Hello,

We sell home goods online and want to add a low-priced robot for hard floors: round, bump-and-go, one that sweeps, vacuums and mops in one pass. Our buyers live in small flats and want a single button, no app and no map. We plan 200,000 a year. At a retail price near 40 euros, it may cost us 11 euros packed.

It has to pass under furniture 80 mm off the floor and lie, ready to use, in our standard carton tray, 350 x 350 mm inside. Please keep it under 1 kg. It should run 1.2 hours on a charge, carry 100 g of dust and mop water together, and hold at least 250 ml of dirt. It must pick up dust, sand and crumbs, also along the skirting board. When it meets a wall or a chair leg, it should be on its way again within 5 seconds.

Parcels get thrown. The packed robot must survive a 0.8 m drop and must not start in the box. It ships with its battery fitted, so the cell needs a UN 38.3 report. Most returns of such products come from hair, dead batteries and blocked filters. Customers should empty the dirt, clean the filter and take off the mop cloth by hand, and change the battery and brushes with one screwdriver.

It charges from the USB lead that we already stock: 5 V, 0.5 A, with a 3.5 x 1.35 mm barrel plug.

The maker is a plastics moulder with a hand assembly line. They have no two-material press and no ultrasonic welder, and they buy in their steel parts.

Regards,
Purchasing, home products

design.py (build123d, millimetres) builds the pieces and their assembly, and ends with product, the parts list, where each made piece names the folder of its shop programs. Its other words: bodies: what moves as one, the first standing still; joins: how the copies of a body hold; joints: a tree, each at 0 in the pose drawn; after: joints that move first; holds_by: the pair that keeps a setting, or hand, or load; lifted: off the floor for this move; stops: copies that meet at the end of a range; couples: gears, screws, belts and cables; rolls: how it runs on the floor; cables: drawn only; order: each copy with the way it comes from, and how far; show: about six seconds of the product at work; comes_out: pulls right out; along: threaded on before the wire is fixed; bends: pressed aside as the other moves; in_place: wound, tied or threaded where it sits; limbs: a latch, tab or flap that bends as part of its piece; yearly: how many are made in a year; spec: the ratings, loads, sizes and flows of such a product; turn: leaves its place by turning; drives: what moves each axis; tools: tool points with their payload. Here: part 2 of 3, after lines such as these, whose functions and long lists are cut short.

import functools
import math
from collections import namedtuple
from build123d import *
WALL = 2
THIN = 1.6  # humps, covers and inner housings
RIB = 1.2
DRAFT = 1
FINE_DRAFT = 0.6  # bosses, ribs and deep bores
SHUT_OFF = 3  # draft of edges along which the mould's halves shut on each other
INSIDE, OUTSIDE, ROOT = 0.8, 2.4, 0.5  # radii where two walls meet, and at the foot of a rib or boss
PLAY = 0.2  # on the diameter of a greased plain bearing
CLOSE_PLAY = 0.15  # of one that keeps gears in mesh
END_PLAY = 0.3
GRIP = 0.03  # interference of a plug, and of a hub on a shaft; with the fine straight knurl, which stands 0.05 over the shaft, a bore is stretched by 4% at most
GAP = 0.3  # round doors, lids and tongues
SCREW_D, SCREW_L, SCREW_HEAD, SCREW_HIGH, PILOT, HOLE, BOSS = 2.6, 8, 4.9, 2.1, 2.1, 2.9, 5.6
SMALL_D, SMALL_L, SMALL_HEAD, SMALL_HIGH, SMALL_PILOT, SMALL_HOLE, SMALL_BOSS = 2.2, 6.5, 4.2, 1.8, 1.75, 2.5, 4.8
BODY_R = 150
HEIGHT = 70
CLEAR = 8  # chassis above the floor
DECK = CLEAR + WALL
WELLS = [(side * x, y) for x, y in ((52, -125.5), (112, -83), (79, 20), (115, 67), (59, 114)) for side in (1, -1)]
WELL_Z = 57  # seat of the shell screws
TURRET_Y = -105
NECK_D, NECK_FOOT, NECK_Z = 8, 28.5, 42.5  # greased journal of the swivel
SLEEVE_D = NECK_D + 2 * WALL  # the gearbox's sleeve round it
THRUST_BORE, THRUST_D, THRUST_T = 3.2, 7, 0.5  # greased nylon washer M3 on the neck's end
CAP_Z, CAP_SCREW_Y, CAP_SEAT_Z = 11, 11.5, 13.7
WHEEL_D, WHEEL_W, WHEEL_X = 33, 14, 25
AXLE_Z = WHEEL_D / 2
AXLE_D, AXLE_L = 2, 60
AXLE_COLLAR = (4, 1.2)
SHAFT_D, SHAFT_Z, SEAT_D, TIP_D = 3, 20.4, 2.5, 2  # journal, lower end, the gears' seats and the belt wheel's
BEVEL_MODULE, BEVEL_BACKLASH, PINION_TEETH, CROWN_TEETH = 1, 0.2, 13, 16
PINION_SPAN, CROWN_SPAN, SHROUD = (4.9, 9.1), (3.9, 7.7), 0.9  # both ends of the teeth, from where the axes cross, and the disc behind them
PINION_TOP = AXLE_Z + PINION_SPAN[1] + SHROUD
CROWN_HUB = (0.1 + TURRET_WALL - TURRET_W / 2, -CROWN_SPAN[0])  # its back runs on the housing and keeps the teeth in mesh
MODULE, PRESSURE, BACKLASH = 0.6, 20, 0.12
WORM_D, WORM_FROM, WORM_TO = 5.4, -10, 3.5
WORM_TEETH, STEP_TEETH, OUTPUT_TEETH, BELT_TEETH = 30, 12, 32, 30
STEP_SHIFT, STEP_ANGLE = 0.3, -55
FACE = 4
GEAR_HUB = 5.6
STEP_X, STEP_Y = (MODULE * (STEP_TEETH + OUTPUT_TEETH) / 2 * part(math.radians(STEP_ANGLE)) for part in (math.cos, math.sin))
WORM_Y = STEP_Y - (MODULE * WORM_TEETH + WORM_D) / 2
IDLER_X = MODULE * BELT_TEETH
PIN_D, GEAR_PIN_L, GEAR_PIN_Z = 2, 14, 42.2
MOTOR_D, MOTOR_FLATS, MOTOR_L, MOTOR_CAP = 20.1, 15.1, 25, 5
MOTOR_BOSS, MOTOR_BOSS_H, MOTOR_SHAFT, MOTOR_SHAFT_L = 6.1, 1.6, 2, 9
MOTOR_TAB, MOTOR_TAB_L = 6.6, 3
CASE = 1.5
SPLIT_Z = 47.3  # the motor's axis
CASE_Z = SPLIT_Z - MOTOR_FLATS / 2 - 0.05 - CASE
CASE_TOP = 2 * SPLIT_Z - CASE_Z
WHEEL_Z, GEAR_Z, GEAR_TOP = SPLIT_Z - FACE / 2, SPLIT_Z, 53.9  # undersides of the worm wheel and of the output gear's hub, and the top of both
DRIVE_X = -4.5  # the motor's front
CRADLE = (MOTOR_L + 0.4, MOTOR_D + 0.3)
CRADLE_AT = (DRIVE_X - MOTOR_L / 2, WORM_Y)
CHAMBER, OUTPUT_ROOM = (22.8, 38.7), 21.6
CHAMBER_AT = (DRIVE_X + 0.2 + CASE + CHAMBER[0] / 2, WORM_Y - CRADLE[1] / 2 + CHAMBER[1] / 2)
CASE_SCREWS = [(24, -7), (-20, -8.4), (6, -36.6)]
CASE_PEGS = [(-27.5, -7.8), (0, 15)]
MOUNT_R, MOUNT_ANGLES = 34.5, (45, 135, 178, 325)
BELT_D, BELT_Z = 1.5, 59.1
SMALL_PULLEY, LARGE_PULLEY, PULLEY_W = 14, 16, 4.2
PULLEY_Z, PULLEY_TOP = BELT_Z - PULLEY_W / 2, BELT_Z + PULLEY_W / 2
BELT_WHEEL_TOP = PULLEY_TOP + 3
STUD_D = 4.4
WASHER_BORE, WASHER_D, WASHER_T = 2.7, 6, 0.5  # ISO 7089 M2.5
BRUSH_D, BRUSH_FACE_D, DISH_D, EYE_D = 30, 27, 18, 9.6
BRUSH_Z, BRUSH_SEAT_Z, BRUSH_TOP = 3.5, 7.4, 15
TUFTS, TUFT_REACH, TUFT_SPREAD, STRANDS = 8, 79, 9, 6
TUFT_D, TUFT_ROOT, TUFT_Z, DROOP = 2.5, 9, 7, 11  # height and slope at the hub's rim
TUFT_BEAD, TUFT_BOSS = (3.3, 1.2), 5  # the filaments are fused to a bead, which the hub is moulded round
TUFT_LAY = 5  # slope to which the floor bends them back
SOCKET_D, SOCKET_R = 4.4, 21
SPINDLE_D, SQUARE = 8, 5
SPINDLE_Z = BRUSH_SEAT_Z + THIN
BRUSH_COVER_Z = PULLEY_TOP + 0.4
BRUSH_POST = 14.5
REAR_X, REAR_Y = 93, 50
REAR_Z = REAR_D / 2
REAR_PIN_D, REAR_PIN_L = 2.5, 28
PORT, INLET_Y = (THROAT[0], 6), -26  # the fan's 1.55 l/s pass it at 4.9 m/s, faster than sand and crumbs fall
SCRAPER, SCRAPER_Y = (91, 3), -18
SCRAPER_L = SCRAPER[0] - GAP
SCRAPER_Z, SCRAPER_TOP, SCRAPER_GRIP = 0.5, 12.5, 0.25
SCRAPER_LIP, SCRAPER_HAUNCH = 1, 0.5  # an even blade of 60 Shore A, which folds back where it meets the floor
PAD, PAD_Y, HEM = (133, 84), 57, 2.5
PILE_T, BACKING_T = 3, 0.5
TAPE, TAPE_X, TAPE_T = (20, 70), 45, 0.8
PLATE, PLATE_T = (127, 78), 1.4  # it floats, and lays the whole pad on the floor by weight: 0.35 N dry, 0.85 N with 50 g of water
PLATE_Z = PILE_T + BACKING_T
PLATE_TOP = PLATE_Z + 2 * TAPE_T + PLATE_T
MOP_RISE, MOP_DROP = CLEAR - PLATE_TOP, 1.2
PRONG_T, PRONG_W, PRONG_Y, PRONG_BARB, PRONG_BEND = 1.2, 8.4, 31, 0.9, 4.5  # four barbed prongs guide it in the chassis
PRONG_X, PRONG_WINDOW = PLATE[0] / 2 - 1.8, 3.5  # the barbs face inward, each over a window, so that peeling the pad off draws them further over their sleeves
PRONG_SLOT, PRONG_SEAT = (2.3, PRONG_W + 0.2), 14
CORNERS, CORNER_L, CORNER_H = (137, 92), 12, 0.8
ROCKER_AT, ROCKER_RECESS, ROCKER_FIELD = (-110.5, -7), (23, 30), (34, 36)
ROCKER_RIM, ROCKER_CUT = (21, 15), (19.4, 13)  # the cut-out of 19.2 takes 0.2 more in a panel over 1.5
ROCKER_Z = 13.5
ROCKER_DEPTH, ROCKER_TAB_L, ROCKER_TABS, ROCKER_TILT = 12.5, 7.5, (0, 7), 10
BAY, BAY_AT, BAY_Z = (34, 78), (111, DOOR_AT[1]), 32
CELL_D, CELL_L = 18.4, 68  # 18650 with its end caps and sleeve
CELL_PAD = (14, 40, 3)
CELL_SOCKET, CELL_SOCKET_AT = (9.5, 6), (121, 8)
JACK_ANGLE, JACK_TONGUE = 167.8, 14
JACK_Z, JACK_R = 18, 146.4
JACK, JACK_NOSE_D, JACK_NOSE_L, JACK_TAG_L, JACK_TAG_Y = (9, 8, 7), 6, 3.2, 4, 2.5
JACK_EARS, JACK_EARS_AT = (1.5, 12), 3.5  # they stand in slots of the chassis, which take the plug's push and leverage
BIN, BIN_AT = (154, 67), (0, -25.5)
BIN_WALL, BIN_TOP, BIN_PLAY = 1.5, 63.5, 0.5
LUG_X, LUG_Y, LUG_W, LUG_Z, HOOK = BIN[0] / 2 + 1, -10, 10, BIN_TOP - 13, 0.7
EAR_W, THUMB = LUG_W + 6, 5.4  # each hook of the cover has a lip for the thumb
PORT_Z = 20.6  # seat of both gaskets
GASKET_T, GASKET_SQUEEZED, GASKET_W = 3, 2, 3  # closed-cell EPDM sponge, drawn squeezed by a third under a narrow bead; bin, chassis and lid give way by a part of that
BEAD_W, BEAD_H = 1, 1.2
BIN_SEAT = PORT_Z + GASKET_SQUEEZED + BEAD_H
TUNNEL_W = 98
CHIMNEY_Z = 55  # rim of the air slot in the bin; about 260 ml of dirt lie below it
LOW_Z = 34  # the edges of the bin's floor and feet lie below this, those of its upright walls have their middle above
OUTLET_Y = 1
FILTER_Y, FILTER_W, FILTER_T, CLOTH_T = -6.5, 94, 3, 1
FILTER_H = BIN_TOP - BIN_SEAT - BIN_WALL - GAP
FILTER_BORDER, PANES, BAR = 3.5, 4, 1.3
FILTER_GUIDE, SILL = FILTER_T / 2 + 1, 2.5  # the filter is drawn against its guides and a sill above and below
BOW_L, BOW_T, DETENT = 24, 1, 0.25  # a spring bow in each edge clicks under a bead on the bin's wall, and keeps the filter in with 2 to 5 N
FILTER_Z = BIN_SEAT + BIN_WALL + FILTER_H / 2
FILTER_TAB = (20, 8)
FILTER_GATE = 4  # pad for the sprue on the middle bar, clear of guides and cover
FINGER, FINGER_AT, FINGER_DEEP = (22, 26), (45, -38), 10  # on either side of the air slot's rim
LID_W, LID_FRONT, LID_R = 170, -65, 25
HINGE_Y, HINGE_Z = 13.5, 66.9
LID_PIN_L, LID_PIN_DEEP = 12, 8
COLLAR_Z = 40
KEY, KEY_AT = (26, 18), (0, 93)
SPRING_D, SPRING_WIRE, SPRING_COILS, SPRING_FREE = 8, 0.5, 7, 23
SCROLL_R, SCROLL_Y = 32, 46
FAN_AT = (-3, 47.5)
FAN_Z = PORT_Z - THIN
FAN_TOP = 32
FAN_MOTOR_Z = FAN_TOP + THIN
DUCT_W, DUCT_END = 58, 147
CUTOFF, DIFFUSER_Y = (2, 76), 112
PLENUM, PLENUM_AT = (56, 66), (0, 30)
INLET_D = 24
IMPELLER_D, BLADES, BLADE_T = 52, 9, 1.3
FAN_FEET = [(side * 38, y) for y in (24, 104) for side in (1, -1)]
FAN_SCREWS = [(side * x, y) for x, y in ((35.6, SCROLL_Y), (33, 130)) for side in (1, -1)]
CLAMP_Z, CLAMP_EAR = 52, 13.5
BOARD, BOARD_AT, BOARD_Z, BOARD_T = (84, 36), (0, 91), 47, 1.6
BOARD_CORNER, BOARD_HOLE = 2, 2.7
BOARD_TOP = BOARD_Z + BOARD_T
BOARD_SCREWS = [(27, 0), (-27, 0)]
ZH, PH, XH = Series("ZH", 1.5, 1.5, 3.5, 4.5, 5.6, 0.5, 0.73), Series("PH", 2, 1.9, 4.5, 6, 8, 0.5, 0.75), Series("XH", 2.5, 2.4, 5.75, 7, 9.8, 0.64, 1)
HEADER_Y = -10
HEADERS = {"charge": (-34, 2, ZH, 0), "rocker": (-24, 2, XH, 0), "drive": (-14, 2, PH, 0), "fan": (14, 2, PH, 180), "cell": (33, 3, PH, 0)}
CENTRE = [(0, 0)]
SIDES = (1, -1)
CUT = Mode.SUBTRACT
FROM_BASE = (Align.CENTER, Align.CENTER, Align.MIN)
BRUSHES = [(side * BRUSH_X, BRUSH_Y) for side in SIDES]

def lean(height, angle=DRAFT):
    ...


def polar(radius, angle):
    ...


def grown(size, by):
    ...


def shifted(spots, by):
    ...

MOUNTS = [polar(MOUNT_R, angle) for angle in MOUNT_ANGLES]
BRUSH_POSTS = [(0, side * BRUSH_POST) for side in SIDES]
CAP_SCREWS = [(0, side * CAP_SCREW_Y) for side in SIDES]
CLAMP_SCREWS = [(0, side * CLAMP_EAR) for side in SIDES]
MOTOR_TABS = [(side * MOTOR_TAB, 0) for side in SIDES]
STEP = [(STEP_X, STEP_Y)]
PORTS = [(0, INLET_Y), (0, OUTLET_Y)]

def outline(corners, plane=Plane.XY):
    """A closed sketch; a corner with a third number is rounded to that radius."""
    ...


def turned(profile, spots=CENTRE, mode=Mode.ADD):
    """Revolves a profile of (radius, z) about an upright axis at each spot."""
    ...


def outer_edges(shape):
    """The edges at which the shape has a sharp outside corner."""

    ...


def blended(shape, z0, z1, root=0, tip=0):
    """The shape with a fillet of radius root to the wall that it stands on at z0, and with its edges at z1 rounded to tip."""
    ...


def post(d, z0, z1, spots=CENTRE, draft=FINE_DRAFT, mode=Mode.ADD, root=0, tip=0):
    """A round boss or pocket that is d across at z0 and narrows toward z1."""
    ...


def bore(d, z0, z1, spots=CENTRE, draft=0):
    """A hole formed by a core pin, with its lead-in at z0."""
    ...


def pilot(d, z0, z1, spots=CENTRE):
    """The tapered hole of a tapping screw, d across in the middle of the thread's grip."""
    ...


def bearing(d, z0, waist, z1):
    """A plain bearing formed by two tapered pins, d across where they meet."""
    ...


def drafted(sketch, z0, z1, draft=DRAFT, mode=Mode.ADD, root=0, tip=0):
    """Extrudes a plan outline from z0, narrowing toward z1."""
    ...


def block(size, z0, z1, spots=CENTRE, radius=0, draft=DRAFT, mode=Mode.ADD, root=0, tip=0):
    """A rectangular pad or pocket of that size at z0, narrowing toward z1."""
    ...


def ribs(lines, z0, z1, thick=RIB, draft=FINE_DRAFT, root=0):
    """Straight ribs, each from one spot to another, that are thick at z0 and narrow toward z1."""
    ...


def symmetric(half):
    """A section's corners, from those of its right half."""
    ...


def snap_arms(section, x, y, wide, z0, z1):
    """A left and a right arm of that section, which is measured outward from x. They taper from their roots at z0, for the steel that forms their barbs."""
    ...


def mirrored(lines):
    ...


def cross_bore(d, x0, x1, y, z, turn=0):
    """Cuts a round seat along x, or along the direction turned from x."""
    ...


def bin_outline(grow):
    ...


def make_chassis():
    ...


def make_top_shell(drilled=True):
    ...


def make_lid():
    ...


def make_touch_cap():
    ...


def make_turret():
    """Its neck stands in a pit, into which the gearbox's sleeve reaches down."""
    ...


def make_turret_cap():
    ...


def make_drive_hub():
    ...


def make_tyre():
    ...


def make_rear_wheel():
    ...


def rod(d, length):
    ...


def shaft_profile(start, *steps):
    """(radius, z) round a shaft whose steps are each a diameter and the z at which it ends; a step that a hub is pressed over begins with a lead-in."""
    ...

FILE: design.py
# Each gear is pressed on from its own end, passes the thinner knurls untouched, and stops on a shoulder
AXLE_STEPS = (-AXLE_L / 2, (AXLE_D, CROWN_HUB[0] + 0.5), (SEAT_D, CROWN_HUB[1]), (AXLE_COLLAR[0], CROWN_HUB[1] + AXLE_COLLAR[1]), (AXLE_D, AXLE_L / 2))
SHAFT_STEPS = (SHAFT_Z, (SEAT_D, PINION_TOP), (SHAFT_D, GEAR_Z), (SEAT_D, PULLEY_Z), (TIP_D, BELT_WHEEL_TOP))


def make_axle():  # knurled under the wheels and the crown gear
    with BuildPart() as axle:
        turned(shaft_profile(*AXLE_STEPS))
    return axle.part


def make_lid_pin():  # knurled where it sits in the lid
    return rod(PIN_D, LID_PIN_L)


def make_turret_shaft():  # knurled under its three gears
    with BuildPart() as shaft:
        turned(shaft_profile(*SHAFT_STEPS))
    return shaft.part


# ---------------------------------------------------------------- gears


def tooth_angle(teeth, shift, radius):
    """Half the angle that an involute tooth takes at this radius, before backlash."""
    pressure = math.radians(PRESSURE)
    there = math.acos(min(MODULE * teeth / 2 * math.cos(pressure) / radius, 1))
    return (math.pi / 2 + 2 * shift * math.tan(pressure)) / teeth + math.tan(pressure) - pressure - math.tan(there) + there


def gear(teeth, z0, z1, shift=0, toward=-90):
    """A spur gear with a tooth toward that angle."""
    pitch = MODULE * teeth / 2
    root, tip = pitch - MODULE * (1.25 - shift), pitch + MODULE * (1 + shift)
    start = max(pitch * math.cos(math.radians(PRESSURE)), root + 0.1)

    def flank(k, side, radius):
        half = tooth_angle(teeth, shift, max(radius, start)) - BACKLASH / 4 / pitch
        return polar(radius, 360 * k / teeth + toward + side * math.degrees(half))

    with BuildSketch(Plane.XY.offset(z0)) as sketch:
        with BuildLine():
            for k in range(teeth):
                ThreePointArc(*[flank(k, -1, r) for r in (start, (start + tip) / 2, tip)])
                Line(flank(k, -1, tip), flank(k, 1, tip))
                ThreePointArc(*[flank(k, 1, r) for r in (tip, (start + tip) / 2, start)])
                Polyline(flank(k, 1, start), flank(k, 1, root), flank(k + 1, -1, root), flank(k + 1, -1, start))
        make_face()
    extrude(sketch.sketch, z1 - z0, dir=(0, 0, 1))


def make_worm():
    lead, tip, root = math.pi * MODULE, WORM_D / 2 + MODULE, WORM_D / 2 - 1.25 * MODULE
    floor, mouth = (lead / 4 + BACKLASH / 2 + (radius - WORM_D / 2) * math.tan(math.radians(PRESSURE)) for radius in (root, tip + 0.2))
    groove = outline([(root, -floor), (tip + 0.2, -mouth), (tip + 0.2, mouth), (root, floor)], Plane.XZ)
    turn = sweep(groove.face(), Helix(lead, lead, root), is_frenet=True)
    with BuildPart() as worm:
        turned([(0, WORM_FROM), (tip - 0.5, WORM_FROM), (tip, WORM_FROM + 0.5), (tip, WORM_TO - 0.5), (tip - 0.5, WORM_TO), (0, WORM_TO)])
        for k in range(math.floor(WORM_FROM / lead) - 1, math.ceil(WORM_TO / lead) + 1):
            with Locations((0, 0, k * lead)):
                add(turn, mode=CUT, clean=False)
        bore(MOTOR_SHAFT - GRIP, WORM_FROM, DRIVE_X + MOTOR_SHAFT_L - STEP_X)  # the shaft stops on its floor
    return worm.part


def hollow(outer, inner, z0, z1):
    """Cores a wheel out between its rim and its hub, from the face at z0 to the web at z1."""
    taper = lean(z1 - z0, 2)
    turned([(inner / 2, z0), (outer / 2, z0), (outer / 2 - taper, z1), (inner / 2 + taper, z1)], mode=CUT)


def make_worm_wheel():
    wheel_top = WHEEL_Z + FACE
    with BuildPart() as wheel:
        gear(WORM_TEETH, WHEEL_Z, wheel_top)
        gear(STEP_TEETH, wheel_top, GEAR_TOP, STEP_SHIFT, STEP_ANGLE + 180 + 180 / STEP_TEETH)
        hollow(MODULE * WORM_TEETH - 6.2, GEAR_HUB, WHEEL_Z, wheel_top - THIN)
        bearing(PIN_D + 0.12, WHEEL_Z, wheel_top, GEAR_TOP)
    return wheel.part


def make_output_gear():
    with BuildPart() as wheel:
        gear(OUTPUT_TEETH, GEAR_TOP - FACE, GEAR_TOP, -STEP_SHIFT, STEP_ANGLE)
        hollow(MODULE * OUTPUT_TEETH - 5, GEAR_HUB - 1, GEAR_TOP - FACE, GEAR_TOP - THIN)
        post(GEAR_HUB + 0.2, GEAR_TOP, GEAR_Z)
        bore(SEAT_D - GRIP, GEAR_Z, GEAR_TOP)
    return wheel.part


def bevel_rim(teeth, mate):
    """The outside radius of a bevel gear."""
    return BEVEL_MODULE * (teeth / 2 + mate / math.hypot(teeth, mate))


def bevel_gear(teeth, mate, span, apex_z, way):
    """Straight bevel teeth with spherical involutes, one of them toward +x, and the disc behind them. Their cones meet at apex_z and widen along way."""
    pitch, cone = math.atan2(teeth, mate), BEVEL_MODULE * math.hypot(teeth, mate) / 2
    base = math.asin(math.sin(pitch) * math.cos(math.radians(PRESSURE)))
    root, tip = (pitch + math.atan(depth * BEVEL_MODULE / cone) for depth in (-1.25, 1))

    def unwound(angle):
        return math.acos(math.cos(angle) / math.cos(base)) / math.sin(base) - math.acos(math.tan(base) / math.tan(angle)) if angle > base else 0

    def section(height):
        def flank(k, side, angle):
            half = (math.pi - BEVEL_BACKLASH / BEVEL_MODULE) / 2 / teeth + unwound(pitch) - unwound(angle)
            return polar(height * math.tan(angle), 360 * k / teeth + side * math.degrees(half))

        with BuildSketch(Plane.XY.offset(apex_z + way * height)) as sketch:
            with BuildLine():
                for k in range(teeth):
                    ThreePointArc(*[flank(k, -1, angle) for angle in (base, (base + tip) / 2, tip)])
                    Line(flank(k, -1, tip), flank(k, 1, tip))
                    ThreePointArc(*[flank(k, 1, angle) for angle in (tip, (base + tip) / 2, base)])
                    Polyline(flank(k, 1, base), flank(k, 1, root), flank(k + 1, -1, root), flank(k + 1, -1, base))
            make_face()
        return sketch.sketch.face()

    rim, heel = 2 * bevel_rim(teeth, mate), apex_z + way * span[1]
    loft([section(height) for height in span], ruled=True)
    post(rim, apex_z, heel + way, draft=0, mode=Mode.INTERSECT)
    post(rim, heel, heel + way * SHROUD, draft=0)


def make_pinion():
    with BuildPart() as pinion:
        bevel_gear(PINION_TEETH, CROWN_TEETH, PINION_SPAN, AXLE_Z, 1)
        post(GEAR_HUB + 0.2, AXLE_Z + PINION_SPAN[0], SHAFT_Z - RIB)
        hollow(9.6, GEAR_HUB + 0.6, PINION_TOP, PINION_TOP - 1.5)
        bore(SEAT_D - GRIP, PINION_TOP, SHAFT_Z - 0.1)
    return pinion.part


def make_crown_gear():
    """About z, with the pinion's axis at z = 0."""
    back = -CROWN_SPAN[1] - SHROUD
    with BuildPart() as crown:
        bevel_gear(CROWN_TEETH, PINION_TEETH, CROWN_SPAN, 0, -1)
        post(GEAR_HUB, back, CROWN_HUB[0])
        hollow(10, GEAR_HUB, back, back + 2.2)
        bore(SEAT_D - GRIP, *CROWN_HUB[::-1])
    return crown.part


def pulley_rim(d):
    """The outline of a pulley for round belt, from its lower face to its upper."""
    floor, rim, half = d / 2 - BELT_D / 2, d / 2 + 1, 0.53
    mouth = half + lean(rim - floor, 20)
    return [(rim, PULLEY_Z), (rim, BELT_Z - mouth), (floor, BELT_Z - half), (floor, BELT_Z + half), (rim, BELT_Z + mouth), (rim, PULLEY_TOP)]


def belt_wheel(hole):
    with BuildPart() as wheel:
        turned([(0, PULLEY_Z), *pulley_rim(SMALL_PULLEY), (0, PULLEY_TOP)])
        gear(BELT_TEETH, PULLEY_TOP, BELT_WHEEL_TOP)
        hollow(SMALL_PULLEY - 4, hole + 2.6, BELT_WHEEL_TOP, PULLEY_Z + THIN)
        bore(hole, PULLEY_Z, BELT_WHEEL_TOP)
    return wheel.part


def make_belt_wheel():
    return belt_wheel(TIP_D - GRIP)


def make_idler_wheel():
    return belt_wheel(STUD_D + PLAY)


# ---------------------------------------------------------------- gearbox


def case_half(outer_z, ears, ears_z):
    """One half of the gearbox, from its split to the outside of the gear chamber and of the motor's cradle."""
    post(OUTPUT_ROOM + 2 * CASE, SPLIT_Z, outer_z, draft=DRAFT)
    block(grown(CHAMBER, CASE), SPLIT_Z, outer_z, [CHAMBER_AT], 4)
    block(grown(CRADLE, CASE), SPLIT_Z, outer_z, [CRADLE_AT], 2)
    with BuildSketch() as flange:
        for spot in ears:
            SlotCenterPoint(Vector(spot) / 2, spot, 7)
    drafted(flange.sketch, SPLIT_Z, ears_z)


def motor_seats(floor_z):
    """The seats of the motor's bosses and the slots for its tags, in the half that lies toward floor_z."""
    with BuildPart() as seats:
        with Locations((*CRADLE_AT, SPLIT_Z)):
            Cylinder((MOTOR_BOSS + 0.1) / 2, 2 * MOTOR_L, rotation=(0, 90, 0))
        block((6, 3.2), SPLIT_Z, SPLIT_Z + math.copysign(2, floor_z - SPLIT_Z), [(DRIVE_X - MOTOR_L, WORM_Y + side * MOTOR_TAB) for side in SIDES], draft=SHUT_OFF)
        block(grown(CRADLE, CASE + GAP), SPLIT_Z, floor_z, [CRADLE_AT], draft=SHUT_OFF, mode=Mode.INTERSECT)
    return seats.part


def case_rooms(floor_z):
    post(OUTPUT_ROOM, SPLIT_Z, floor_z, draft=DRAFT, mode=CUT, tip=INSIDE)
    block(CHAMBER, SPLIT_Z, floor_z, [CHAMBER_AT], 4 - CASE, mode=CUT, tip=INSIDE)
    block(CRADLE, SPLIT_Z, floor_z, [CRADLE_AT], 1, FINE_DRAFT, CUT, tip=INSIDE)
    add(motor_seats(floor_z), mode=CUT)


def make_gearbox_base():
    """Its sleeve takes the turret's neck over 13 mm and the weight on the neck's end; over that the shaft has a bearing of its own."""
    floor, mouth, thrust_z = CASE_Z + CASE, NECK_FOOT + 0.6, NECK_Z + THRUST_T
    with BuildPart() as base:
        case_half(CASE_Z, MOUNTS + CASE_SCREWS + CASE_PEGS, SPLIT_Z - WALL)
        post(SMALL_BOSS + 0.8, SPLIT_Z, SPLIT_Z - SMALL_L - 1, CASE_SCREWS)
        ribs([(polar(2, angle), polar(MOUNT_R - 4, angle)) for angle in MOUNT_ANGLES], SPLIT_Z - WALL, SPLIT_Z - 6.5, root=ROOT)
        case_rooms(floor)
        post(SLEEVE_D, CASE_Z, mouth, root=INSIDE)
        post(SLEEVE_D, floor, WHEEL_Z - 0.5, root=INSIDE)
        post(SHAFT_D + 2 * CASE, floor, GEAR_Z - END_PLAY)
        post(GEAR_HUB, floor, WHEEL_Z - 0.1, STEP, root=ROOT)
        bore(NECK_D + CLOSE_PLAY, mouth, thrust_z, draft=FINE_DRAFT)
        bore(SHAFT_D + CLOSE_PLAY, thrust_z, GEAR_Z)
        bore(PIN_D + 0.05, WHEEL_Z - 0.1, GEAR_PIN_Z, STEP)
        pilot(SMALL_PILOT, SPLIT_Z, SPLIT_Z - SMALL_L + 0.2, CASE_SCREWS)
        bore(HOLE, SPLIT_Z, SPLIT_Z - WALL, MOUNTS)
        bore(PIN_D + 0.15, SPLIT_Z, SPLIT_Z - WALL, CASE_PEGS)
    return base.part


def make_gearbox_cover():
    ceiling, idler, stud_top = CASE_TOP - CASE, [(IDLER_X, 0)], BELT_WHEEL_TOP + END_PLAY
    with BuildPart() as cover:
        case_half(CASE_TOP, CASE_SCREWS + CASE_PEGS, SPLIT_Z + CASE)
        case_rooms(ceiling)
        post(STUD_D + 2, CASE_TOP, PULLEY_Z - 0.1, idler)
        post(STUD_D, CASE_TOP, stud_top, idler)
        post(GEAR_HUB, CASE_TOP, PULLEY_Z - 0.4)
        post(GEAR_HUB, ceiling, GEAR_TOP + END_PLAY, CENTRE + STEP)
        post(GEAR_HUB, CASE_TOP, GEAR_PIN_Z + GEAR_PIN_L + 1.4, STEP)
        post(PIN_D, SPLIT_Z, SPLIT_Z - 1.8, CASE_PEGS, 3)
        bore(SEAT_D + CLOSE_PLAY, GEAR_TOP + END_PLAY, PULLEY_Z)
        bore(PIN_D + 0.05, GEAR_TOP + END_PLAY, GEAR_PIN_Z + GEAR_PIN_L + 0.2, STEP)
        pilot(SMALL_PILOT, stud_top, CASE_TOP, idler)
        post(SMALL_HOLE, SPLIT_Z, SPLIT_Z + CASE, CASE_SCREWS, 0, CUT)
    return cover.part


# ---------------------------------------------------------------- side brushes


def make_brush_pulley():  # with its spindle
    shoulder, top = BRUSH_TOP + 0.5, BRUSH_COVER_Z + THIN
    foot = SPINDLE_D / 2 - lean(PULLEY_Z - shoulder, FINE_DRAFT)
    web = PULLEY_Z + THIN
    with BuildPart() as pulley:
        turned([(0, shoulder), (foot, shoulder), (SPINDLE_D / 2, PULLEY_Z), *pulley_rim(LARGE_PULLEY), (LARGE_PULLEY / 2 - 2.2, PULLEY_TOP), (LARGE_PULLEY / 2 - 2.4, web), (SPINDLE_D / 2, web), (SPINDLE_D / 2 - 0.06, top), (0, top)])
        block((SQUARE, SQUARE), shoulder, SPINDLE_Z + 0.1, radius=0.6, draft=FINE_DRAFT)
        post(SPINDLE_D - 2 * THIN, top, shoulder + 2, mode=CUT)
        pilot(PILOT, SPINDLE_Z + 0.1, shoulder + 2)
    return pulley.part


def make_brush_cover():  # its skirt lies toward +x
    radius, top = LARGE_PULLEY / 2 + 2, BRUSH_COVER_Z + THIN
    with BuildPart() as cover:
        with BuildSketch(Plane.XY.offset(BRUSH_COVER_Z)):
            Circle(radius + THIN)
            SlotCenterToCenter(2 * BRUSH_POST, 9.6, rotation=90)
            with Locations(*BRUSH_POSTS):
                Circle(HOLE / 2, mode=CUT)
            with Locations((-radius + 2.2, 0)):
                RectangleRounded(3, 7, 1, mode=CUT)  # window on the belt
        extrude(amount=THIN)
        skirt = outline([(radius, BRUSH_COVER_Z), (radius + THIN, BRUSH_COVER_Z), (radius + THIN - 0.1, BRUSH_COVER_Z - 3), (radius + 0.1, BRUSH_COVER_Z - 3)], Plane.XZ)
        revolve(Rot(0, 0, -55) * skirt, Axis.Z, 110)
        turned([(BOSS / 2 + 0.1, BRUSH_COVER_Z), (BOSS / 2 + 1.5, BRUSH_COVER_Z), (BOSS / 2 + 1.4, BRUSH_COVER_Z - 1.2), (BOSS / 2 + 0.3, BRUSH_COVER_Z - 1.2)], BRUSH_POSTS)
        bore(SPINDLE_D + GAP, BRUSH_COVER_Z, top)
    return cover.part


def tuft_z(radius):
    return TUFT_Z - (radius - BRUSH_D / 2) * math.tan(math.radians(DROOP))


def tuft_places():
    """Each tuft's root, with x along the tuft."""
    return [Rot(0, 0, 360 * k / TUFTS) * Pos(TUFT_ROOT, 0, tuft_z(TUFT_ROOT)) * Rot(0, DROOP, 0) for k in range(TUFTS)]


def tuft_root():
    """The bound end of a tuft with its bead, along x."""
    bead, bound = TUFT_BEAD[0] / 2, SOCKET_R - TUFT_ROOT + 1.4
    return outline([(0, 0), (0, bead, 0.5), (TUFT_BEAD[1], bead), (TUFT_BEAD[1], TUFT_D / 2), (bound, TUFT_D / 2), (bound, 0)])


def make_brush_hub(tufted=True):
    rim, dish, floor = BRUSH_D / 2, DISH_D / 2, BRUSH_Z + THIN
    with BuildPart() as sockets:
        with Locations(*tuft_places()[1::2]):
            Cylinder(SOCKET_D / 2, 2 * (SOCKET_R - TUFT_ROOT + 1), rotation=(0, 90, 0))
        turned([(rim - 1, BRUSH_Z), (SOCKET_R - 0.3, BRUSH_Z), (SOCKET_R, tuft_z(SOCKET_R)), (SOCKET_R - 0.3, BRUSH_TOP), (rim - 1, BRUSH_TOP)], mode=Mode.INTERSECT)
    with BuildPart() as hub:
        underside = [(0, BRUSH_SEAT_Z), (SCREW_HEAD / 2 + 0.3, BRUSH_SEAT_Z), (SCREW_HEAD / 2 + 0.4, BRUSH_SEAT_Z - 2), (EYE_D / 2 - 0.2, BRUSH_SEAT_Z - 2), (EYE_D / 2, BRUSH_SEAT_Z), (EYE_D / 2 + 1, BRUSH_SEAT_Z), (dish, BRUSH_Z), (BRUSH_FACE_D / 2, BRUSH_Z)]
        inside = [(rim - 0.2 - THIN, BRUSH_TOP), (rim - 0.4 - THIN, floor + 1), (rim - 1 - THIN, floor), (dish + 0.7, floor), (EYE_D / 2 + 1.7, SPINDLE_Z), (0, SPINDLE_Z)]
        turned([*underside, (rim, TUFT_Z), (rim - 0.2, BRUSH_TOP), *inside])
        post(SQUARE + 4.4, SPINDLE_Z, BRUSH_TOP + 0.5)
        bosses = [[polar(radius, 360 * k / TUFTS) for radius in (TUFT_ROOT - 1.1, BRUSH_FACE_D / 2)] for k in range(TUFTS)]
        ribs(bosses, floor, tuft_z(TUFT_ROOT) + TUFT_BOSS / 2, TUFT_BOSS)
        add(sockets.part)
        block((SQUARE + PLAY, SQUARE + PLAY), BRUSH_TOP + 0.5, SPINDLE_Z, radius=0.5, draft=FINE_DRAFT, mode=CUT)
        bore(HOLE, BRUSH_SEAT_Z, SPINDLE_Z)
        if tufted:
            root = revolve(tuft_root(), Axis.X, mode=Mode.PRIVATE)
            with Locations(*tuft_places()):
                add(root, mode=CUT)
    return hub.part


def make_tuft():
    bound, radius, pitch = SOCKET_R - TUFT_ROOT + 1, TUFT_D / 2, TUFT_SPREAD / STRANDS
    free = (TUFT_REACH - TUFT_ROOT - bound * math.cos(math.radians(DROOP))) / math.cos(math.radians(TUFT_LAY))
    fan = [(0, -radius + 0.2)]
    for k in range(STRANDS):
        y = (k + 0.5) * pitch - TUFT_SPREAD / 2
        fan += [(free - abs(y) / 4, y - 0.4 * pitch), (free - abs(y) / 4, y + 0.4 * pitch), (0.45 * free, 0.5 * (y + pitch / 2))]
    with BuildPart() as spread:
        revolve(outline([(0, 0), (0, radius - 0.1), (0.4 * free, 0.3), (0.4 * free, 0)]), Axis.X)
        extrude(outline([*fan[:-1], (0, radius - 0.2)]), 0.5, both=True)
    with BuildPart() as tuft:
        revolve(tuft_root(), Axis.X)
        with Locations(Location((bound, 0, 0), (0, TUFT_LAY - DROOP, 0))):
            add(spread.part)
    return tuft.part


# ---------------------------------------------------------------- fan


def duct_outline(grow, full=False):
    """The flat duct from the scroll to the rear wall; full: with the corner beside the cut-off."""
    side, far = DUCT_W / 2 + grow, BODY_R + 2
    left = [(-SCROLL_R - grow, SCROLL_Y)] if full else [(-side, DIFFUSER_Y - grow * 0.4), (CUTOFF[0] - grow, CUTOFF[1] - grow * 0.4), (CUTOFF[0] - grow, SCROLL_Y)]
    with BuildSketch() as sketch:
        Polygon((SCROLL_R + grow - 0.1, SCROLL_Y), (side, DIFFUSER_Y), (side, far), (-side, far), *([(-side, DIFFUSER_Y)] if full else []), *left, align=None)
        if grow:
            Circle(DUCT_END, mode=Mode.INTERSECT)
    return sketch.sketch


def fan_plate(ears, grow=0):
    with BuildSketch() as sketch:
        add(duct_outline(THIN + 0.2, True))
        with Locations((0, SCROLL_Y)):
            Circle(SCROLL_R + THIN + 0.2 + grow)
        for x, y in ears:
            SlotCenterPoint((x / 2, y), (x, y), 7.4)
    return sketch.sketch


def make_fan_housing():
    scroll, front = [(0, SCROLL_Y)], OUTLET_Y - PORT[1] / 2 - GASKET_W - 0.5
    diffuser = Edge.make_line((-DUCT_W / 2, DIFFUSER_Y), CUTOFF)
    with BuildPart() as way:
        post(2 * SCROLL_R, FAN_TOP, PORT_Z, scroll)
        drafted(duct_outline(0), FAN_TOP, PORT_Z, FINE_DRAFT)
    with BuildPart() as housing:
        drafted(fan_plate(FAN_FEET + FAN_SCREWS, INSIDE), FAN_Z, PORT_Z, 0)
        block((PLENUM[0] + 8, SCROLL_Y - front), FAN_Z, PORT_Z, [(0, (SCROLL_Y + front) / 2)], 4, 0)
        drafted(duct_outline(THIN), PORT_Z, FAN_TOP, FINE_DRAFT)
        ribs([(diffuser @ 0.06, diffuser @ 1)], PORT_Z, FAN_TOP - WALL, 2 * THIN, root=INSIDE)  # rounds the foot of the diffuser's wall
        post(2 * (SCROLL_R + THIN), PORT_Z, FAN_TOP, scroll, root=INSIDE)
        post(BOSS + 0.2, PORT_Z, FAN_TOP, FAN_SCREWS, root=ROOT)
        add(blended(way.part, FAN_TOP, PORT_Z, tip=INSIDE), mode=CUT)
        turned([(0, FAN_Z), (INLET_D / 2 + 0.8, FAN_Z), (INLET_D / 2, FAN_Z + 0.8), (INLET_D / 2, PORT_Z), (0, PORT_Z)], [FAN_AT], CUT)
        block(PORT, FAN_Z, PORT_Z, [(0, OUTLET_Y)], 1, 0, CUT)
        pilot(PILOT, FAN_TOP, PORT_Z, FAN_SCREWS)
        bore(HOLE, FAN_Z, PORT_Z, FAN_FEET)
    return housing.part


def can_outline(grow, at=(0, 0), corner=0):
    """The motor's section, its flats toward y."""
    with BuildSketch() as sketch:
        with Locations(at):
            Circle(MOTOR_D / 2 + grow)
            Rectangle(2 * MOTOR_D, MOTOR_FLATS + 2 * grow, mode=Mode.INTERSECT)
        if corner:
            fillet(sketch.edges().filter_by(GeomType.LINE).vertices(), corner)
    return sketch.sketch


def make_fan_cover():
    clamp, board = shifted(CLAMP_SCREWS, FAN_AT), shifted(BOARD_SCREWS, BOARD_AT)
    with BuildPart() as cover:
        drafted(fan_plate(FAN_SCREWS), FAN_TOP, FAN_MOTOR_Z, 0)
        drafted(can_outline(0.15 + THIN, FAN_AT, OUTSIDE), FAN_MOTOR_Z, FAN_MOTOR_Z + 5, root=INSIDE)
        post(BOSS + 0.4, FAN_MOTOR_Z, CLAMP_Z, clamp, root=ROOT)
        ribs([clamp], FAN_MOTOR_Z, FAN_MOTOR_Z + 4.5)
        drafted(can_outline(0.2, FAN_AT, 1), FAN_MOTOR_Z + 5, FAN_MOTOR_Z, mode=CUT, tip=INSIDE)
        post(BOSS + 0.3, FAN_MOTOR_Z, BOARD_Z, board, root=ROOT)
        block((DUCT_W - 4, 1.4), FAN_MOTOR_Z, BOARD_Z, [(0, BOARD_AT[1] + way * (BOARD[1] / 2 - 1)) for way in SIDES], draft=FINE_DRAFT, root=INSIDE)  # rests of the board
        ribs(mirrored([((DUCT_W / 2 - 0.75, DIFFUSER_Y + 2), (DUCT_W / 2 - 0.75, DUCT_END - 8))]), FAN_TOP, FAN_TOP - 1.5)  # lips that centre it
        lip = outline([(SCROLL_R - 0.15, FAN_TOP), (SCROLL_R - 0.3, FAN_TOP - 1.5), (SCROLL_R - 1.2, FAN_TOP - 1.5), (SCROLL_R - 1.35, FAN_TOP)], Plane.XZ)
        revolve(Pos(0, SCROLL_Y) * Rot(0, 0, 200) * lip, Axis((0, SCROLL_Y, 0), (0, 0, 1)), 140)
        bore(MOTOR_BOSS + 0.1, FAN_MOTOR_Z, FAN_TOP, [FAN_AT])
        pilot(PILOT, CLAMP_Z, FAN_MOTOR_Z, clamp)
        pilot(PILOT, BOARD_Z, FAN_MOTOR_Z, board)
        bore(HOLE, FAN_TOP, FAN_MOTOR_Z, FAN_SCREWS)
    return cover.part


def make_motor_clamp():
    back = FAN_MOTOR_Z + MOTOR_L
    with BuildPart() as clamp:
        drafted(can_outline(0.25 + THIN), CLAMP_Z, back + THIN)
        block((7, 2 * CLAMP_EAR + 7), CLAMP_Z, CLAMP_Z + THIN, radius=3.4, draft=0)
        drafted(can_outline(0.25), CLAMP_Z, back, mode=CUT)
        post(MOTOR_BOSS + 0.4, back, back + THIN, draft=0, mode=CUT)
        block((3.4, 5), back, back + THIN, MOTOR_TABS, 0.8, 0, CUT)
        bore(HOLE, CLAMP_Z, CLAMP_Z + THIN, CLAMP_SCREWS)
    return clamp.part

def make_impeller():
    """Backward-curved blades hang from a back plate; it turns anticlockwise seen from above."""
    top, tips = FAN_TOP - 1, PORT_Z + 1
    hub_z = FAN_MOTOR_Z - MOTOR_SHAFT_L
    with BuildSketch() as blades:
        with PolarLocations(0, BLADES):
            SlotArc(Edge.make_three_point_arc(polar(INLET_D / 2, 0), polar(18.5, -28), polar(IMPELLER_D / 2 - 1, -48)), BLADE_T)
    with BuildPart() as impeller:
        post(IMPELLER_D, top - 1.4, top, draft=0)
        drafted(blades.sketch, top - 1.4, tips)
        turned([(0, hub_z - 1), (2.4, hub_z - 1, 1), (2.7, top - 2.4), (4, top - 1.4), (0, top - 1.4)])
        bore(MOTOR_SHAFT - GRIP, top, hub_z)  # the shaft stops on its floor
    return impeller.part


# ---------------------------------------------------------------- dust bin


def bin_body(inset):
    """The bin's outside, or the room in it: a tub that straddles the mouth and the air channel."""
    with BuildPart() as body:
        drafted(bin_outline(-inset), BIN_TOP, DECK + inset)
        block((TUNNEL_W + 2 * inset, 2 * BIN[1]), DECK, BIN_SEAT + inset, [BIN_AT], OUTSIDE + 1, 2, CUT, tip=INSIDE + inset)
        if inset:
            fillet(outer_edges(body.part).filter_by(lambda edge: edge.center().Z < LOW_Z), INSIDE)
        else:
            chamfer([edge for foot in body.faces().group_by(Axis.Z)[0] for edge in foot.edges()], 1.5)
    return body.part


def make_bin():
    floor, back = BIN_SEAT + BIN_WALL, BIN_AT[1] + BIN[1] / 2
    with BuildPart() as room:
        add(bin_body(BIN_WALL))
        block(grown(PORT, BIN_WALL), floor, CHIMNEY_Z, [(0, INLET_Y)], 1 + BIN_WALL, FINE_DRAFT, CUT, root=INSIDE)
        for side in SIDES:  # walls of the clean-air room, with the filter's guides
            start = FILTER_Y - FILTER_GUIDE - 0.9
            block((1.9, back - start), floor - 1, BIN_TOP, [(side * (FILTER_W / 2 + 1.05), (back + start) / 2)], draft=FINE_DRAFT, mode=CUT)
            block((4.6, 1.8), floor, BIN_TOP, [(side * (FILTER_W / 2 - 1), FILTER_Y + way * FILTER_GUIDE) for way in SIDES], draft=0.55, mode=CUT)
        upright = outer_edges(room.part).filter_by_position(Axis.Z, LOW_Z, BIN_TOP - 1)
        fillet(upright.filter_by_position(Axis.Y, 0, back), INSIDE)
        upright = outer_edges(room.part).filter_by_position(Axis.Z, LOW_Z, BIN_TOP - 1)
        fillet(upright.filter_by_position(Axis.Y, FILTER_Y - FILTER_GUIDE, 0), BIN_WALL / 4)  # small enough to clear the filter's edges
        block((FILTER_W, 1.8), floor, floor + SILL, [(0, FILTER_Y + FILTER_GUIDE)], draft=0.55, mode=CUT)
    with BuildPart() as beads:
        outer, inner = (GASKET_W + BEAD_W) / 2, (GASKET_W - BEAD_W) / 2
        block(grown(PORT, outer), BIN_SEAT, BIN_SEAT - BEAD_H, PORTS, 1 + outer)
        block(grown(PORT, inner), BIN_SEAT - BEAD_H, BIN_SEAT, PORTS, 1 + inner, mode=CUT)
    wall = FILTER_W / 2 + 0.1 + lean(FILTER_H / 2, FINE_DRAFT)
    detent = [(wall + 0.5, 0.6), (wall, 0.6), (wall - DETENT, 1), (wall - DETENT, 1.5), (wall, 3), (wall + 0.5, 3)]
    with BuildPart() as tub:
        add(bin_body(0))
        add(beads.part)
        block((2, LUG_W), BIN_TOP, LUG_Z, [(side * (LUG_X - 1), LUG_Y) for side in SIDES], draft=FINE_DRAFT)
        add(room.part, mode=CUT)
        for side in SIDES:
            extrude(outline([(side * x, FILTER_Z + z) for x, z in detent], Plane.XZ.offset(-FILTER_Y)), FILTER_GUIDE, both=True)
        block(PORT, BIN_SEAT, CHIMNEY_Z, [(0, INLET_Y)], 1, FINE_DRAFT, CUT)
        block(PORT, BIN_SEAT, floor, [(0, OUTLET_Y)], 1, 0, CUT)
    return tub.part


def hook_arms(section):
    return snap_arms(section, LUG_X, LUG_Y, LUG_W, BIN_TOP + BIN_WALL, COLLAR_Z)


def hook_windows(reach):
    """The way down through the cover to each barb. It leaves 1 of the tub's rim covered."""
    top, under = BIN_TOP + BIN_WALL, LUG_Z - PLAY
    return hook_arms([(-HOOK, under), (reach, under), (reach, top), (-HOOK - lean(top - under, SHUT_OFF), top)])


def make_bin_cover():
    top, fingers = BIN_TOP + BIN_WALL, [(side * FINGER_AT[0], FINGER_AT[1]) for side in SIDES]
    lip, under, ear = BIN_WALL + PLAY, LUG_Z - PLAY, 1.65
    hook = [(0.25, BIN_TOP), (ear, BIN_TOP), (ear + 0.13, under - 0.6), (THUMB, under - 2), (THUMB, under - 3.3), (0.6, under - 2.2), (-HOOK, under - 0.4), (-HOOK, under), (0.12, under)]
    with BuildPart() as cover:
        drafted(bin_outline(-lip), BIN_TOP, BIN_TOP - 3)
        drafted(bin_outline(-lip - RIB), BIN_TOP - 3, BIN_TOP, mode=CUT)
        block((FILTER_W + 6, 10), BIN_TOP - 3, BIN_TOP, [(0, BIN_AT[1] + BIN[1] / 2)], draft=0, mode=CUT)
        drafted(bin_outline(0), BIN_TOP, top, 0)
        block((2 * (LUG_X + ear), EAR_W), BIN_TOP, top, [(0, LUG_Y)], 1, 0)
        block(grown(FINGER, BIN_WALL), BIN_TOP, top - FINGER_DEEP - BIN_WALL, fingers, 6 + BIN_WALL, 3, root=INSIDE, tip=OUTSIDE)
        block(FINGER, top, top - FINGER_DEEP, fingers, 6, 3, CUT, tip=INSIDE)
        block((FILTER_W - 7, BIN_WALL), BIN_TOP, BIN_TOP - SILL, [(0, FILTER_Y + FILTER_GUIDE)])
        add(hook_windows(hook[0][0]), mode=CUT)
        add(hook_arms(hook))
    return cover.part


def make_filter_frame():
    bed, edge = FILTER_T - CLOTH_T, FILTER_W / 2
    span = FILTER_CLOTH[0] - 3
    pane = ((span - (PANES - 1) * BAR) / PANES, FILTER_H - 2 * FILTER_BORDER)
    crest = edge + 0.1 + lean(FILTER_H / 2, FINE_DRAFT)
    with BuildPart() as frame:
        block((FILTER_W, FILTER_H), 0, FILTER_T, radius=0.6, draft=0)
        block(grown(FILTER_CLOTH, 0.2), bed, FILTER_T, radius=1, draft=0, mode=CUT)
        block(pane, 0, bed, [((k - (PANES - 1) / 2) * (pane[0] + BAR), 0) for k in range(PANES)], 1.5, 0, CUT)
        post(FILTER_GATE, 0, bed)
        for side in SIDES:
            block((1, BOW_L), 0, FILTER_T, [(side * (edge - BOW_T - 0.5), 0)], 0.45, 0, CUT)
            extrude(outline([(side * x, y) for x, y in ((edge, -2.5), (crest, -0.5), (crest, 0.5), (edge, 1))]), FILTER_T, dir=(0, 0, 1))
        block((FILTER_TAB[0], RIB), FILTER_T, FILTER_T + FILTER_TAB[1], [(0, (FILTER_H - RIB) / 2)], draft=FINE_DRAFT)  # pull tab
    return frame.part


def cut_sheet(size, thickness, radius, window=None):
    with BuildPart() as sheet:
        with BuildSketch():
            RectangleRounded(*size, radius)
            if window:
                RectangleRounded(*window, 1, mode=CUT)
        extrude(amount=thickness)
    return sheet.part


FILTER_CLOTH = grown((FILTER_W - 2 * (BOW_T + 1), FILTER_H), -RIB - 0.2)
GASKET = grown(PORT, GASKET_W)
PILE, BACKING = grown(PAD, -HEM), grown(PAD, -0.5)


def make_filter_cloth():
    return cut_sheet(FILTER_CLOTH, CLOTH_T, 1)


def make_gasket():
    return cut_sheet(GASKET, GASKET_T, 1 + GASKET_W, PORT)


def make_cell_pad():
    return cut_sheet(CELL_PAD[:2], CELL_PAD[2], 2)


# ---------------------------------------------------------------- scraper and mop


def scraper_section():
    """A lip under a root that is a little wider than its slot."""
    lip, slot, root = SCRAPER_LIP / 2, SCRAPER[1] / 2, SCRAPER[1] / 2 + SCRAPER_GRIP
    return symmetric([(lip, SCRAPER_Z), (lip, CLEAR - SCRAPER_HAUNCH), (slot, CLEAR), (root, CLEAR + 0.8), (root, SCRAPER_TOP - 1), (slot - 0.2, SCRAPER_TOP)])


def make_scraper():
    with BuildPart() as scraper:
        extrude(outline(scraper_section(), Plane.YZ), SCRAPER_L / 2, both=True)
    return scraper.part


def make_mop_pile():
    return cut_sheet(PILE, PILE_T, 1)


def make_mop_backing():
    return cut_sheet(BACKING, BACKING_T, 1)


def make_mop_binding():
    with BuildPart() as binding:
        block(PAD, 0.6, PILE_T + BACKING_T + 0.5, radius=1.5, draft=0)
        fillet(binding.faces().sort_by(Axis.Z)[0].edges(), 1)
        block(PILE, 0, CLEAR, radius=1, draft=0, mode=CUT)
        block(BACKING, PILE_T, PILE_T + BACKING_T, radius=1, draft=0, mode=CUT)
    return binding.part


def prong_arms(section):
    return [arm for way in SIDES for arm in snap_arms(section, PRONG_X, way * PRONG_Y, PRONG_W, PLATE_Z + PLATE_T, PORT_Z)]


def make_mop_plate():
    top, tapes = PLATE_Z + PLATE_T, [(side * TAPE_X, 0) for side in SIDES]
    catch = PRONG_SEAT + MOP_DROP
    prong = [(PRONG_T, top), (0, top), (-0.1, catch), (-PRONG_BARB, catch), (-PRONG_BARB, catch + 0.4), (0.1, catch + 2.4), (PRONG_T - 0.15, catch + 2.4)]
    windows = [(side * (PRONG_X - PRONG_WINDOW / 2), way * PRONG_Y) for side in SIDES for way in SIDES]
    with BuildPart() as plate:
        block(PLATE, PLATE_Z, top, radius=1, draft=0)
        block(grown(TAPE, GAP + PLATE_T), top, PLATE_TOP, tapes, 2)
        block(grown(TAPE, GAP), PLATE_Z, PLATE_Z + 2 * TAPE_T, tapes, 0.6, mode=CUT)
        ribs([((-reach, y), (reach, y)) for reach in [TAPE_X - TAPE[0] / 2 - 1] for y in (-PRONG_Y, 0, PRONG_Y)], top, PLATE_TOP - CORNER_H)
        block(grown((PRONG_WINDOW, PRONG_W), lean(PLATE_T, SHUT_OFF)), PLATE_Z, top, windows, draft=SHUT_OFF, mode=CUT)
        add(prong_arms(prong))
    return plate.part


def make_tape():
    return cut_sheet(TAPE, TAPE_T, 1)


# ---------------------------------------------------------------- board


def pole_offsets(poles, series=PH):
    return [(k - (poles - 1) / 2) * series.pitch for k in range(poles)]


def make_board():
    with BuildPart() as board:
        with BuildSketch():
            RectangleRounded(*BOARD, BOARD_CORNER)
            with Locations(*BOARD_SCREWS):
                Circle(BOARD_HOLE / 2, mode=CUT)
            for x, poles, series, turn in HEADERS.values():
                with Locations(*[(x + offset, HEADER_Y) for offset in pole_offsets(poles, series)]):
                    Circle(series.drill / 2, mode=CUT)
        extrude(amount=BOARD_T)
    return board.part


SPRING_L = HEIGHT - THIN - BOARD_TOP


def make_touch_spring():
    with BuildPart() as spring:
        Cylinder(SPRING_D / 2, SPRING_L, align=FROM_BASE)
        Cylinder(SPRING_D / 2 - SPRING_WIRE, SPRING_L, align=FROM_BASE, mode=CUT)
    return spring.part


# ---------------------------------------------------------------- bought parts


def tapping_screw(d, length, head, high):
    with BuildPart() as screw:
        turned([(0, -length), (0.1 * d, -length), (d / 2, 0.8 * d - length), (d / 2, 0), (head / 2, 0), (head / 2, high, high / 2), (0, high)])
        for size in ((0.58 * head, 0.55), (0.55, 0.58 * head)):  # cross recess
            block(size, high, high * 0.4, draft=8, mode=CUT)
    return screw.part


def ring(inside, outside, thickness):
    with BuildPart() as washer:
        turned([(inside / 2, 0), (outside / 2, 0), (outside / 2, thickness), (inside / 2, thickness)])
    return washer.part


def make_motor():
    with BuildPart() as motor:
        drafted(can_outline(0), 0, MOTOR_CAP - MOTOR_L, 0)
        fillet(motor.faces().sort_by(Axis.Z)[-1].edges(), 0.9)
        drafted(can_outline(-0.5), MOTOR_CAP - MOTOR_L, -MOTOR_L, 0)
        post(MOTOR_BOSS, -MOTOR_L - MOTOR_TAB_L / 2, MOTOR_BOSS_H, draft=0)
        post(MOTOR_SHAFT + 0.04, -MOTOR_BOSS_H - 1, MOTOR_BOSS_H, draft=0, mode=CUT)
        block((0.4, 2), -MOTOR_L, -MOTOR_L - MOTOR_TAB_L, MOTOR_TABS, draft=0)
    return motor.part


def make_motor_shaft():
    with BuildPart() as shaft:
        turned([(0, -MOTOR_BOSS_H - 0.9), (MOTOR_SHAFT / 2, -MOTOR_BOSS_H - 0.9), (MOTOR_SHAFT / 2, MOTOR_SHAFT_L - 0.2), (MOTOR_SHAFT / 2 - 0.2, MOTOR_SHAFT_L), (0, MOTOR_SHAFT_L)])
    return shaft.part


def round_belt(span):
    """From the small pulley at the origin to the large one on the x axis."""
    small, large = SMALL_PULLEY / 2, LARGE_PULLEY / 2
    slope = math.asin((small - large) / span)
    a, b = (small * math.sin(slope), small * math.cos(slope)), (span + large * math.sin(slope), large * math.cos(slope))
    with BuildPart() as belt:
        with BuildLine() as middle:
            Line(a, b)
            ThreePointArc(b, (span + large, 0), (b[0], -b[1]))
            Line((b[0], -b[1]), (a[0], -a[1]))
            ThreePointArc((a[0], -a[1]), (-small, 0), a)
        with BuildSketch(Plane(origin=(*a, 0), z_dir=(math.cos(slope), -math.sin(slope), 0))):
            Circle(BELT_D / 2)
        sweep(path=middle.wire())
    return belt.part


def belt_between(start, end):
    run = Vector(end) - Vector(start)
    return Pos(*start, BELT_Z) * Rot(0, 0, math.degrees(math.atan2(run.Y, run.X))) * round_belt(run.length)


def make_switch_housing():
    end = ROCKER_CUT[0] / 2 - 0.3
    with BuildPart() as housing:
        block(ROCKER_RIM, 0, 2, radius=1, draft=0)
        chamfer(housing.faces().sort_by(Axis.Z)[-1].edges(), 0.5)
        block((2 * end + 0.1, ROCKER_CUT[1] - 0.3), 0, -ROCKER_DEPTH, draft=0)
        for side in SIDES:  # snap wedges
            extrude(outline([(side * end, -0.8), (side * (end + 0.75), -2.9), (side * end, -8)], Plane.XZ), 2.9, both=True)
        block((16.9, 11.3), 2, -4.6, draft=0, mode=CUT)
        cross_bore(1.3, -6.1, 6.1, 0, 1, 90)
        block((0.8, 4.8), -ROCKER_DEPTH, -ROCKER_DEPTH - ROCKER_TAB_L, [(x, 0) for x in ROCKER_TABS], draft=0)
    return housing.part


def make_switch_rocker():
    radius, low = 8.3, 1.3
    high = low + lean(radius, ROCKER_TILT)
    with BuildPart() as level:
        Cylinder(radius, 11, rotation=(90, 0, 0))
        extrude(outline([(0, low), (radius, high), (radius, -2), (-radius, -2), (-radius, high)], Plane.XZ), 6, both=True, mode=Mode.INTERSECT)
        Cylinder(0.6, 12.1, rotation=(90, 0, 0))
    with BuildPart() as rocker:
        with Locations(Location((0, 0, 1), (0, ROCKER_TILT, 0))):
            add(level.part)
    return rocker.part


def make_cell():
    with BuildPart() as cell:
        Cylinder(CELL_D / 2, CELL_L)
        fillet(cell.edges().filter_by(GeomType.CIRCLE), 1)
    return cell.part


def make_charging_socket():
    with BuildPart() as socket:
        with Locations((-JACK[0] / 2, 0, 0)):
            Box(*JACK)
        with Locations((-JACK_EARS_AT, 0, 0)):
            Box(*JACK_EARS, JACK[2])
        with Locations((JACK_NOSE_L / 2, 0, 0)):
            Cylinder(JACK_NOSE_D / 2, JACK_NOSE_L, rotation=(0, 90, 0))
        cross_bore(3.9, JACK_NOSE_L - 8.5, JACK_NOSE_L, 0, 0)
        with Locations((JACK_NOSE_L - 4.75, 0, 0)):
            Cylinder(0.65, 7.5, rotation=(0, 90, 0))
        with Locations(*[(-JACK[0] - JACK_TAG_L / 2, side * JACK_TAG_Y, 0.5) for side in SIDES]):
            Box(JACK_TAG_L, 0.4, 2)
    return socket.part


def plug_outline(poles, series, grip=0):
    """A plug's housing with its key."""
    with BuildSketch() as sketch:
        Rectangle(poles * series.pitch + series.ends - 1.1 + grip, series.wide - 1.2 + grip)
        with Locations((0, series.wide / 4)):
            Rectangle(1.2, series.wide / 2)
    return sketch.sketch


def header(poles, series):
    with BuildPart() as socket:
        block((poles * series.pitch + series.ends, series.wide), 0, series.high, draft=0)
        drafted(plug_outline(poles, series), 1.5, series.high, 0, CUT)
        block((series.pin, series.pin), 0, -3.4, [(x, 0) for x in pole_offsets(poles, series)], draft=0)
    return socket.part


def plug(poles, series):
    with BuildPart() as housing:
        drafted(plug_outline(poles, series, GRIP), 1.5, series.high, 0)
        block((poles * series.pitch + series.ends - 0.1, series.wide - 0.6), series.high, series.mated, draft=0)
    return housing.part


def make_cell_socket():
    end = CELL_SOCKET[0] / 2
    with BuildPart() as socket:
        block(CELL_SOCKET, -4, PH.high, draft=0)
        block(grown(CELL_SOCKET, 1), THIN, THIN + 1, draft=0)
        for side in SIDES:  # snap wedges
            extrude(outline([(side * end, 0.35), (side * (end + 0.6), -0.7), (side * end, -3.6)], Plane.XZ), 1.5, both=True)
        drafted(plug_outline(3, PH), 1.5, PH.high, 0, CUT)
    return socket.part


# ---------------------------------------------------------------- assembly


def along(origin, z_dir, x_dir):
    return Plane(origin, x_dir, z_dir).location


def downward(spots, z):
    """Screws driven from above."""
    return [Pos(x, y, z) for x, y in spots]


def upward(spots, z):
    return [Pos(x, y, z) * Rot(180, 0, 0) for x, y in spots]


X, Y, Z = (1, 0, 0), (0, 1, 0), (0, 0, 1)
AT_TURRET = Pos(0, TURRET_Y)
AT_AXLE = along((0, TURRET_Y, AXLE_Z), X, Z)
AT_DRIVE = along((DRIVE_X, TURRET_Y + WORM_Y, SPLIT_Z), X, (0, -1, 0))
AT_FAN = Pos(*FAN_AT, FAN_MOTOR_Z) * Rot(180, 0, 0)
AT_ROCKER = along((*ROCKER_AT, ROCKER_Z), (0, 0, -1), Y)
AT_JACK = Rot(0, 0, JACK_ANGLE) * Pos(JACK_R, 0, JACK_Z)
AT_FILTER = along((0, FILTER_Y + FILTER_T / 2, FILTER_Z), (0, -1, 0), X)
AT_CELL_SOCKET = along((*CELL_SOCKET_AT, BAY_Z + THIN), (0, 0, -1), Y)
AT_HEADER = {name: Pos(BOARD_AT[0] + x, BOARD_AT[1] + HEADER_Y, BOARD_TOP) * Rot(0, 0, turn) for name, (x, poles, series, turn) in HEADERS.items()}
AT_MOTOR_HEADERS = [AT_HEADER["drive"], AT_HEADER["fan"]]

if __name__ == "__main__":
    screw = tapping_screw(SCREW_D, SCREW_L, SCREW_HEAD, SCREW_HIGH)
    small_screw = tapping_screw(SMALL_D, SMALL_L, SMALL_HEAD, SMALL_HIGH)
    motor, motor_shaft, tuft, tape, gasket = make_motor(), make_motor_shaft(), make_tuft(), make_tape(), make_gasket()
    drive_hub, tyre, rear_wheel = make_drive_hub(), make_tyre(), make_rear_wheel()
    brush_pulley, brush_cover, brush_hub = make_brush_pulley(), make_brush_cover(), make_brush_hub()
    rear_pin, lid_pin, header_2, plug_2, plug_3 = rod(REAR_PIN_D, REAR_PIN_L), make_lid_pin(), header(2, PH), plug(2, PH), plug(3, PH)
    wheel_places = [along((side * WHEEL_X, TURRET_Y, AXLE_Z), (side, 0, 0), Z) for side in SIDES]
    assembly = Compound(children=[
        Pos() * make_chassis(),  # Chassis-1
        Pos() * make_top_shell(),  # Top shell-1
        *[place * small_screw for place in upward(WELLS, WELL_Z)],  # Shell screw
        Pos() * make_lid(),  # Lid-1
        *[along((side * (LID_W / 2 - LID_PIN_DEEP), HINGE_Y, HINGE_Z), (side, 0, 0), Z) * lid_pin for side in SIDES],  # Lid pin
        Pos(*KEY_AT) * make_touch_cap(),  # Touch cap-1
        AT_TURRET * make_turret(),  # Turret-1
        AT_TURRET * make_turret_cap(),  # Turret cap-1
        *[AT_TURRET * place * small_screw for place in upward(CAP_SCREWS, CAP_SEAT_Z)],  # Cap screw
        AT_AXLE * make_axle(),  # Axle-1
        AT_AXLE * make_crown_gear(),  # Crown gear-1
        *[place * drive_hub for place in wheel_places],  # Drive hub
        *[place * tyre for place in wheel_places],  # Tyre
        AT_TURRET * Pos(0, 0, NECK_Z) * ring(THRUST_BORE, THRUST_D, THRUST_T),  # Thrust washer-1
        AT_TURRET * make_turret_shaft(),  # Turret shaft-1
        AT_TURRET * make_pinion(),  # Pinion-1
        AT_TURRET * make_output_gear(),  # Output gear-1
        AT_TURRET * Pos(STEP_X, STEP_Y) * make_worm_wheel(),  # Worm wheel-1
        AT_TURRET * Pos(STEP_X, STEP_Y, GEAR_PIN_Z) * rod(PIN_D, GEAR_PIN_L),  # Gear pin-1
        along((STEP_X, TURRET_Y + WORM_Y, SPLIT_Z), X, Y) * make_worm(),  # Worm-1
        *[place * motor for place in (AT_DRIVE, AT_FAN)],  # Motor
        *[place * motor_shaft for place in (AT_DRIVE, AT_FAN)],  # Motor shaft
        AT_TURRET * make_gearbox_base(),  # Gearbox base-1
        AT_TURRET * make_gearbox_cover(),  # Gearbox cover-1
        *[AT_TURRET * place * small_screw for place in downward(CASE_SCREWS, SPLIT_Z + CASE)],  # Case screw
        *[AT_TURRET * place * screw for place in downward(MOUNTS, SPLIT_Z)],  # Gearbox screw
        AT_TURRET * make_belt_wheel(),  # Belt wheel-1
        AT_TURRET * Pos(IDLER_X, 0) * Rot(0, 0, 180 / BELT_TEETH) * make_idler_wheel(),  # Idler wheel-1
        AT_TURRET * Pos(IDLER_X, 0, BELT_WHEEL_TOP + END_PLAY) * ring(WASHER_BORE, WASHER_D, WASHER_T),  # Idler washer-1
        AT_TURRET * Pos(IDLER_X, 0, BELT_WHEEL_TOP + END_PLAY + WASHER_T) * small_screw,  # Idler screw-1
        belt_between((IDLER_X, TURRET_Y), BRUSHES[0]),  # Short belt-1
        belt_between((0, TURRET_Y), BRUSHES[1]),  # Long belt-1
        *[Pos(*brush) * brush_pulley for brush in BRUSHES],  # Brush pulley
        *[Pos(*brush) * Rot(0, 0, turn) * brush_cover for brush, turn in zip(BRUSHES, (0, 180))],  # Brush cover
        *[Pos(*brush) * place * screw for brush in BRUSHES for place in downward(BRUSH_POSTS, BRUSH_COVER_Z + THIN)],  # Cover screw
        *[Pos(*brush) * brush_hub for brush in BRUSHES],  # Brush hub
        *[Pos(*brush) * place * tuft for brush in BRUSHES for place in tuft_places()],  # Tuft
        *[place * screw for place in upward(BRUSHES, BRUSH_SEAT_Z)],  # Brush screw
        *[along((side * REAR_X, REAR_Y, REAR_Z), X, Z) * Rot(0, 0, 180) * rear_wheel for side in SIDES],  # Rear wheel
        *[along((side * REAR_X - REAR_PIN_L / 2, REAR_Y, REAR_Z), X, Z) * rear_pin for side in SIDES],  # Rear pin
        Pos() * make_fan_housing(),  # Fan housing-1
        Pos() * make_fan_cover(),  # Fan cover-1
        Pos(*FAN_AT) * make_impeller(),  # Impeller-1
        Pos(*FAN_AT) * make_motor_clamp(),  # Motor clamp-1
        *[place * screw for place in downward(FAN_FEET, PORT_Z)],  # Housing screw
        *[place * screw for place in downward(FAN_SCREWS, FAN_MOTOR_Z)],  # Fan screw
        *[Pos(*FAN_AT) * place * screw for place in downward(CLAMP_SCREWS, CLAMP_Z + THIN)],  # Clamp screw
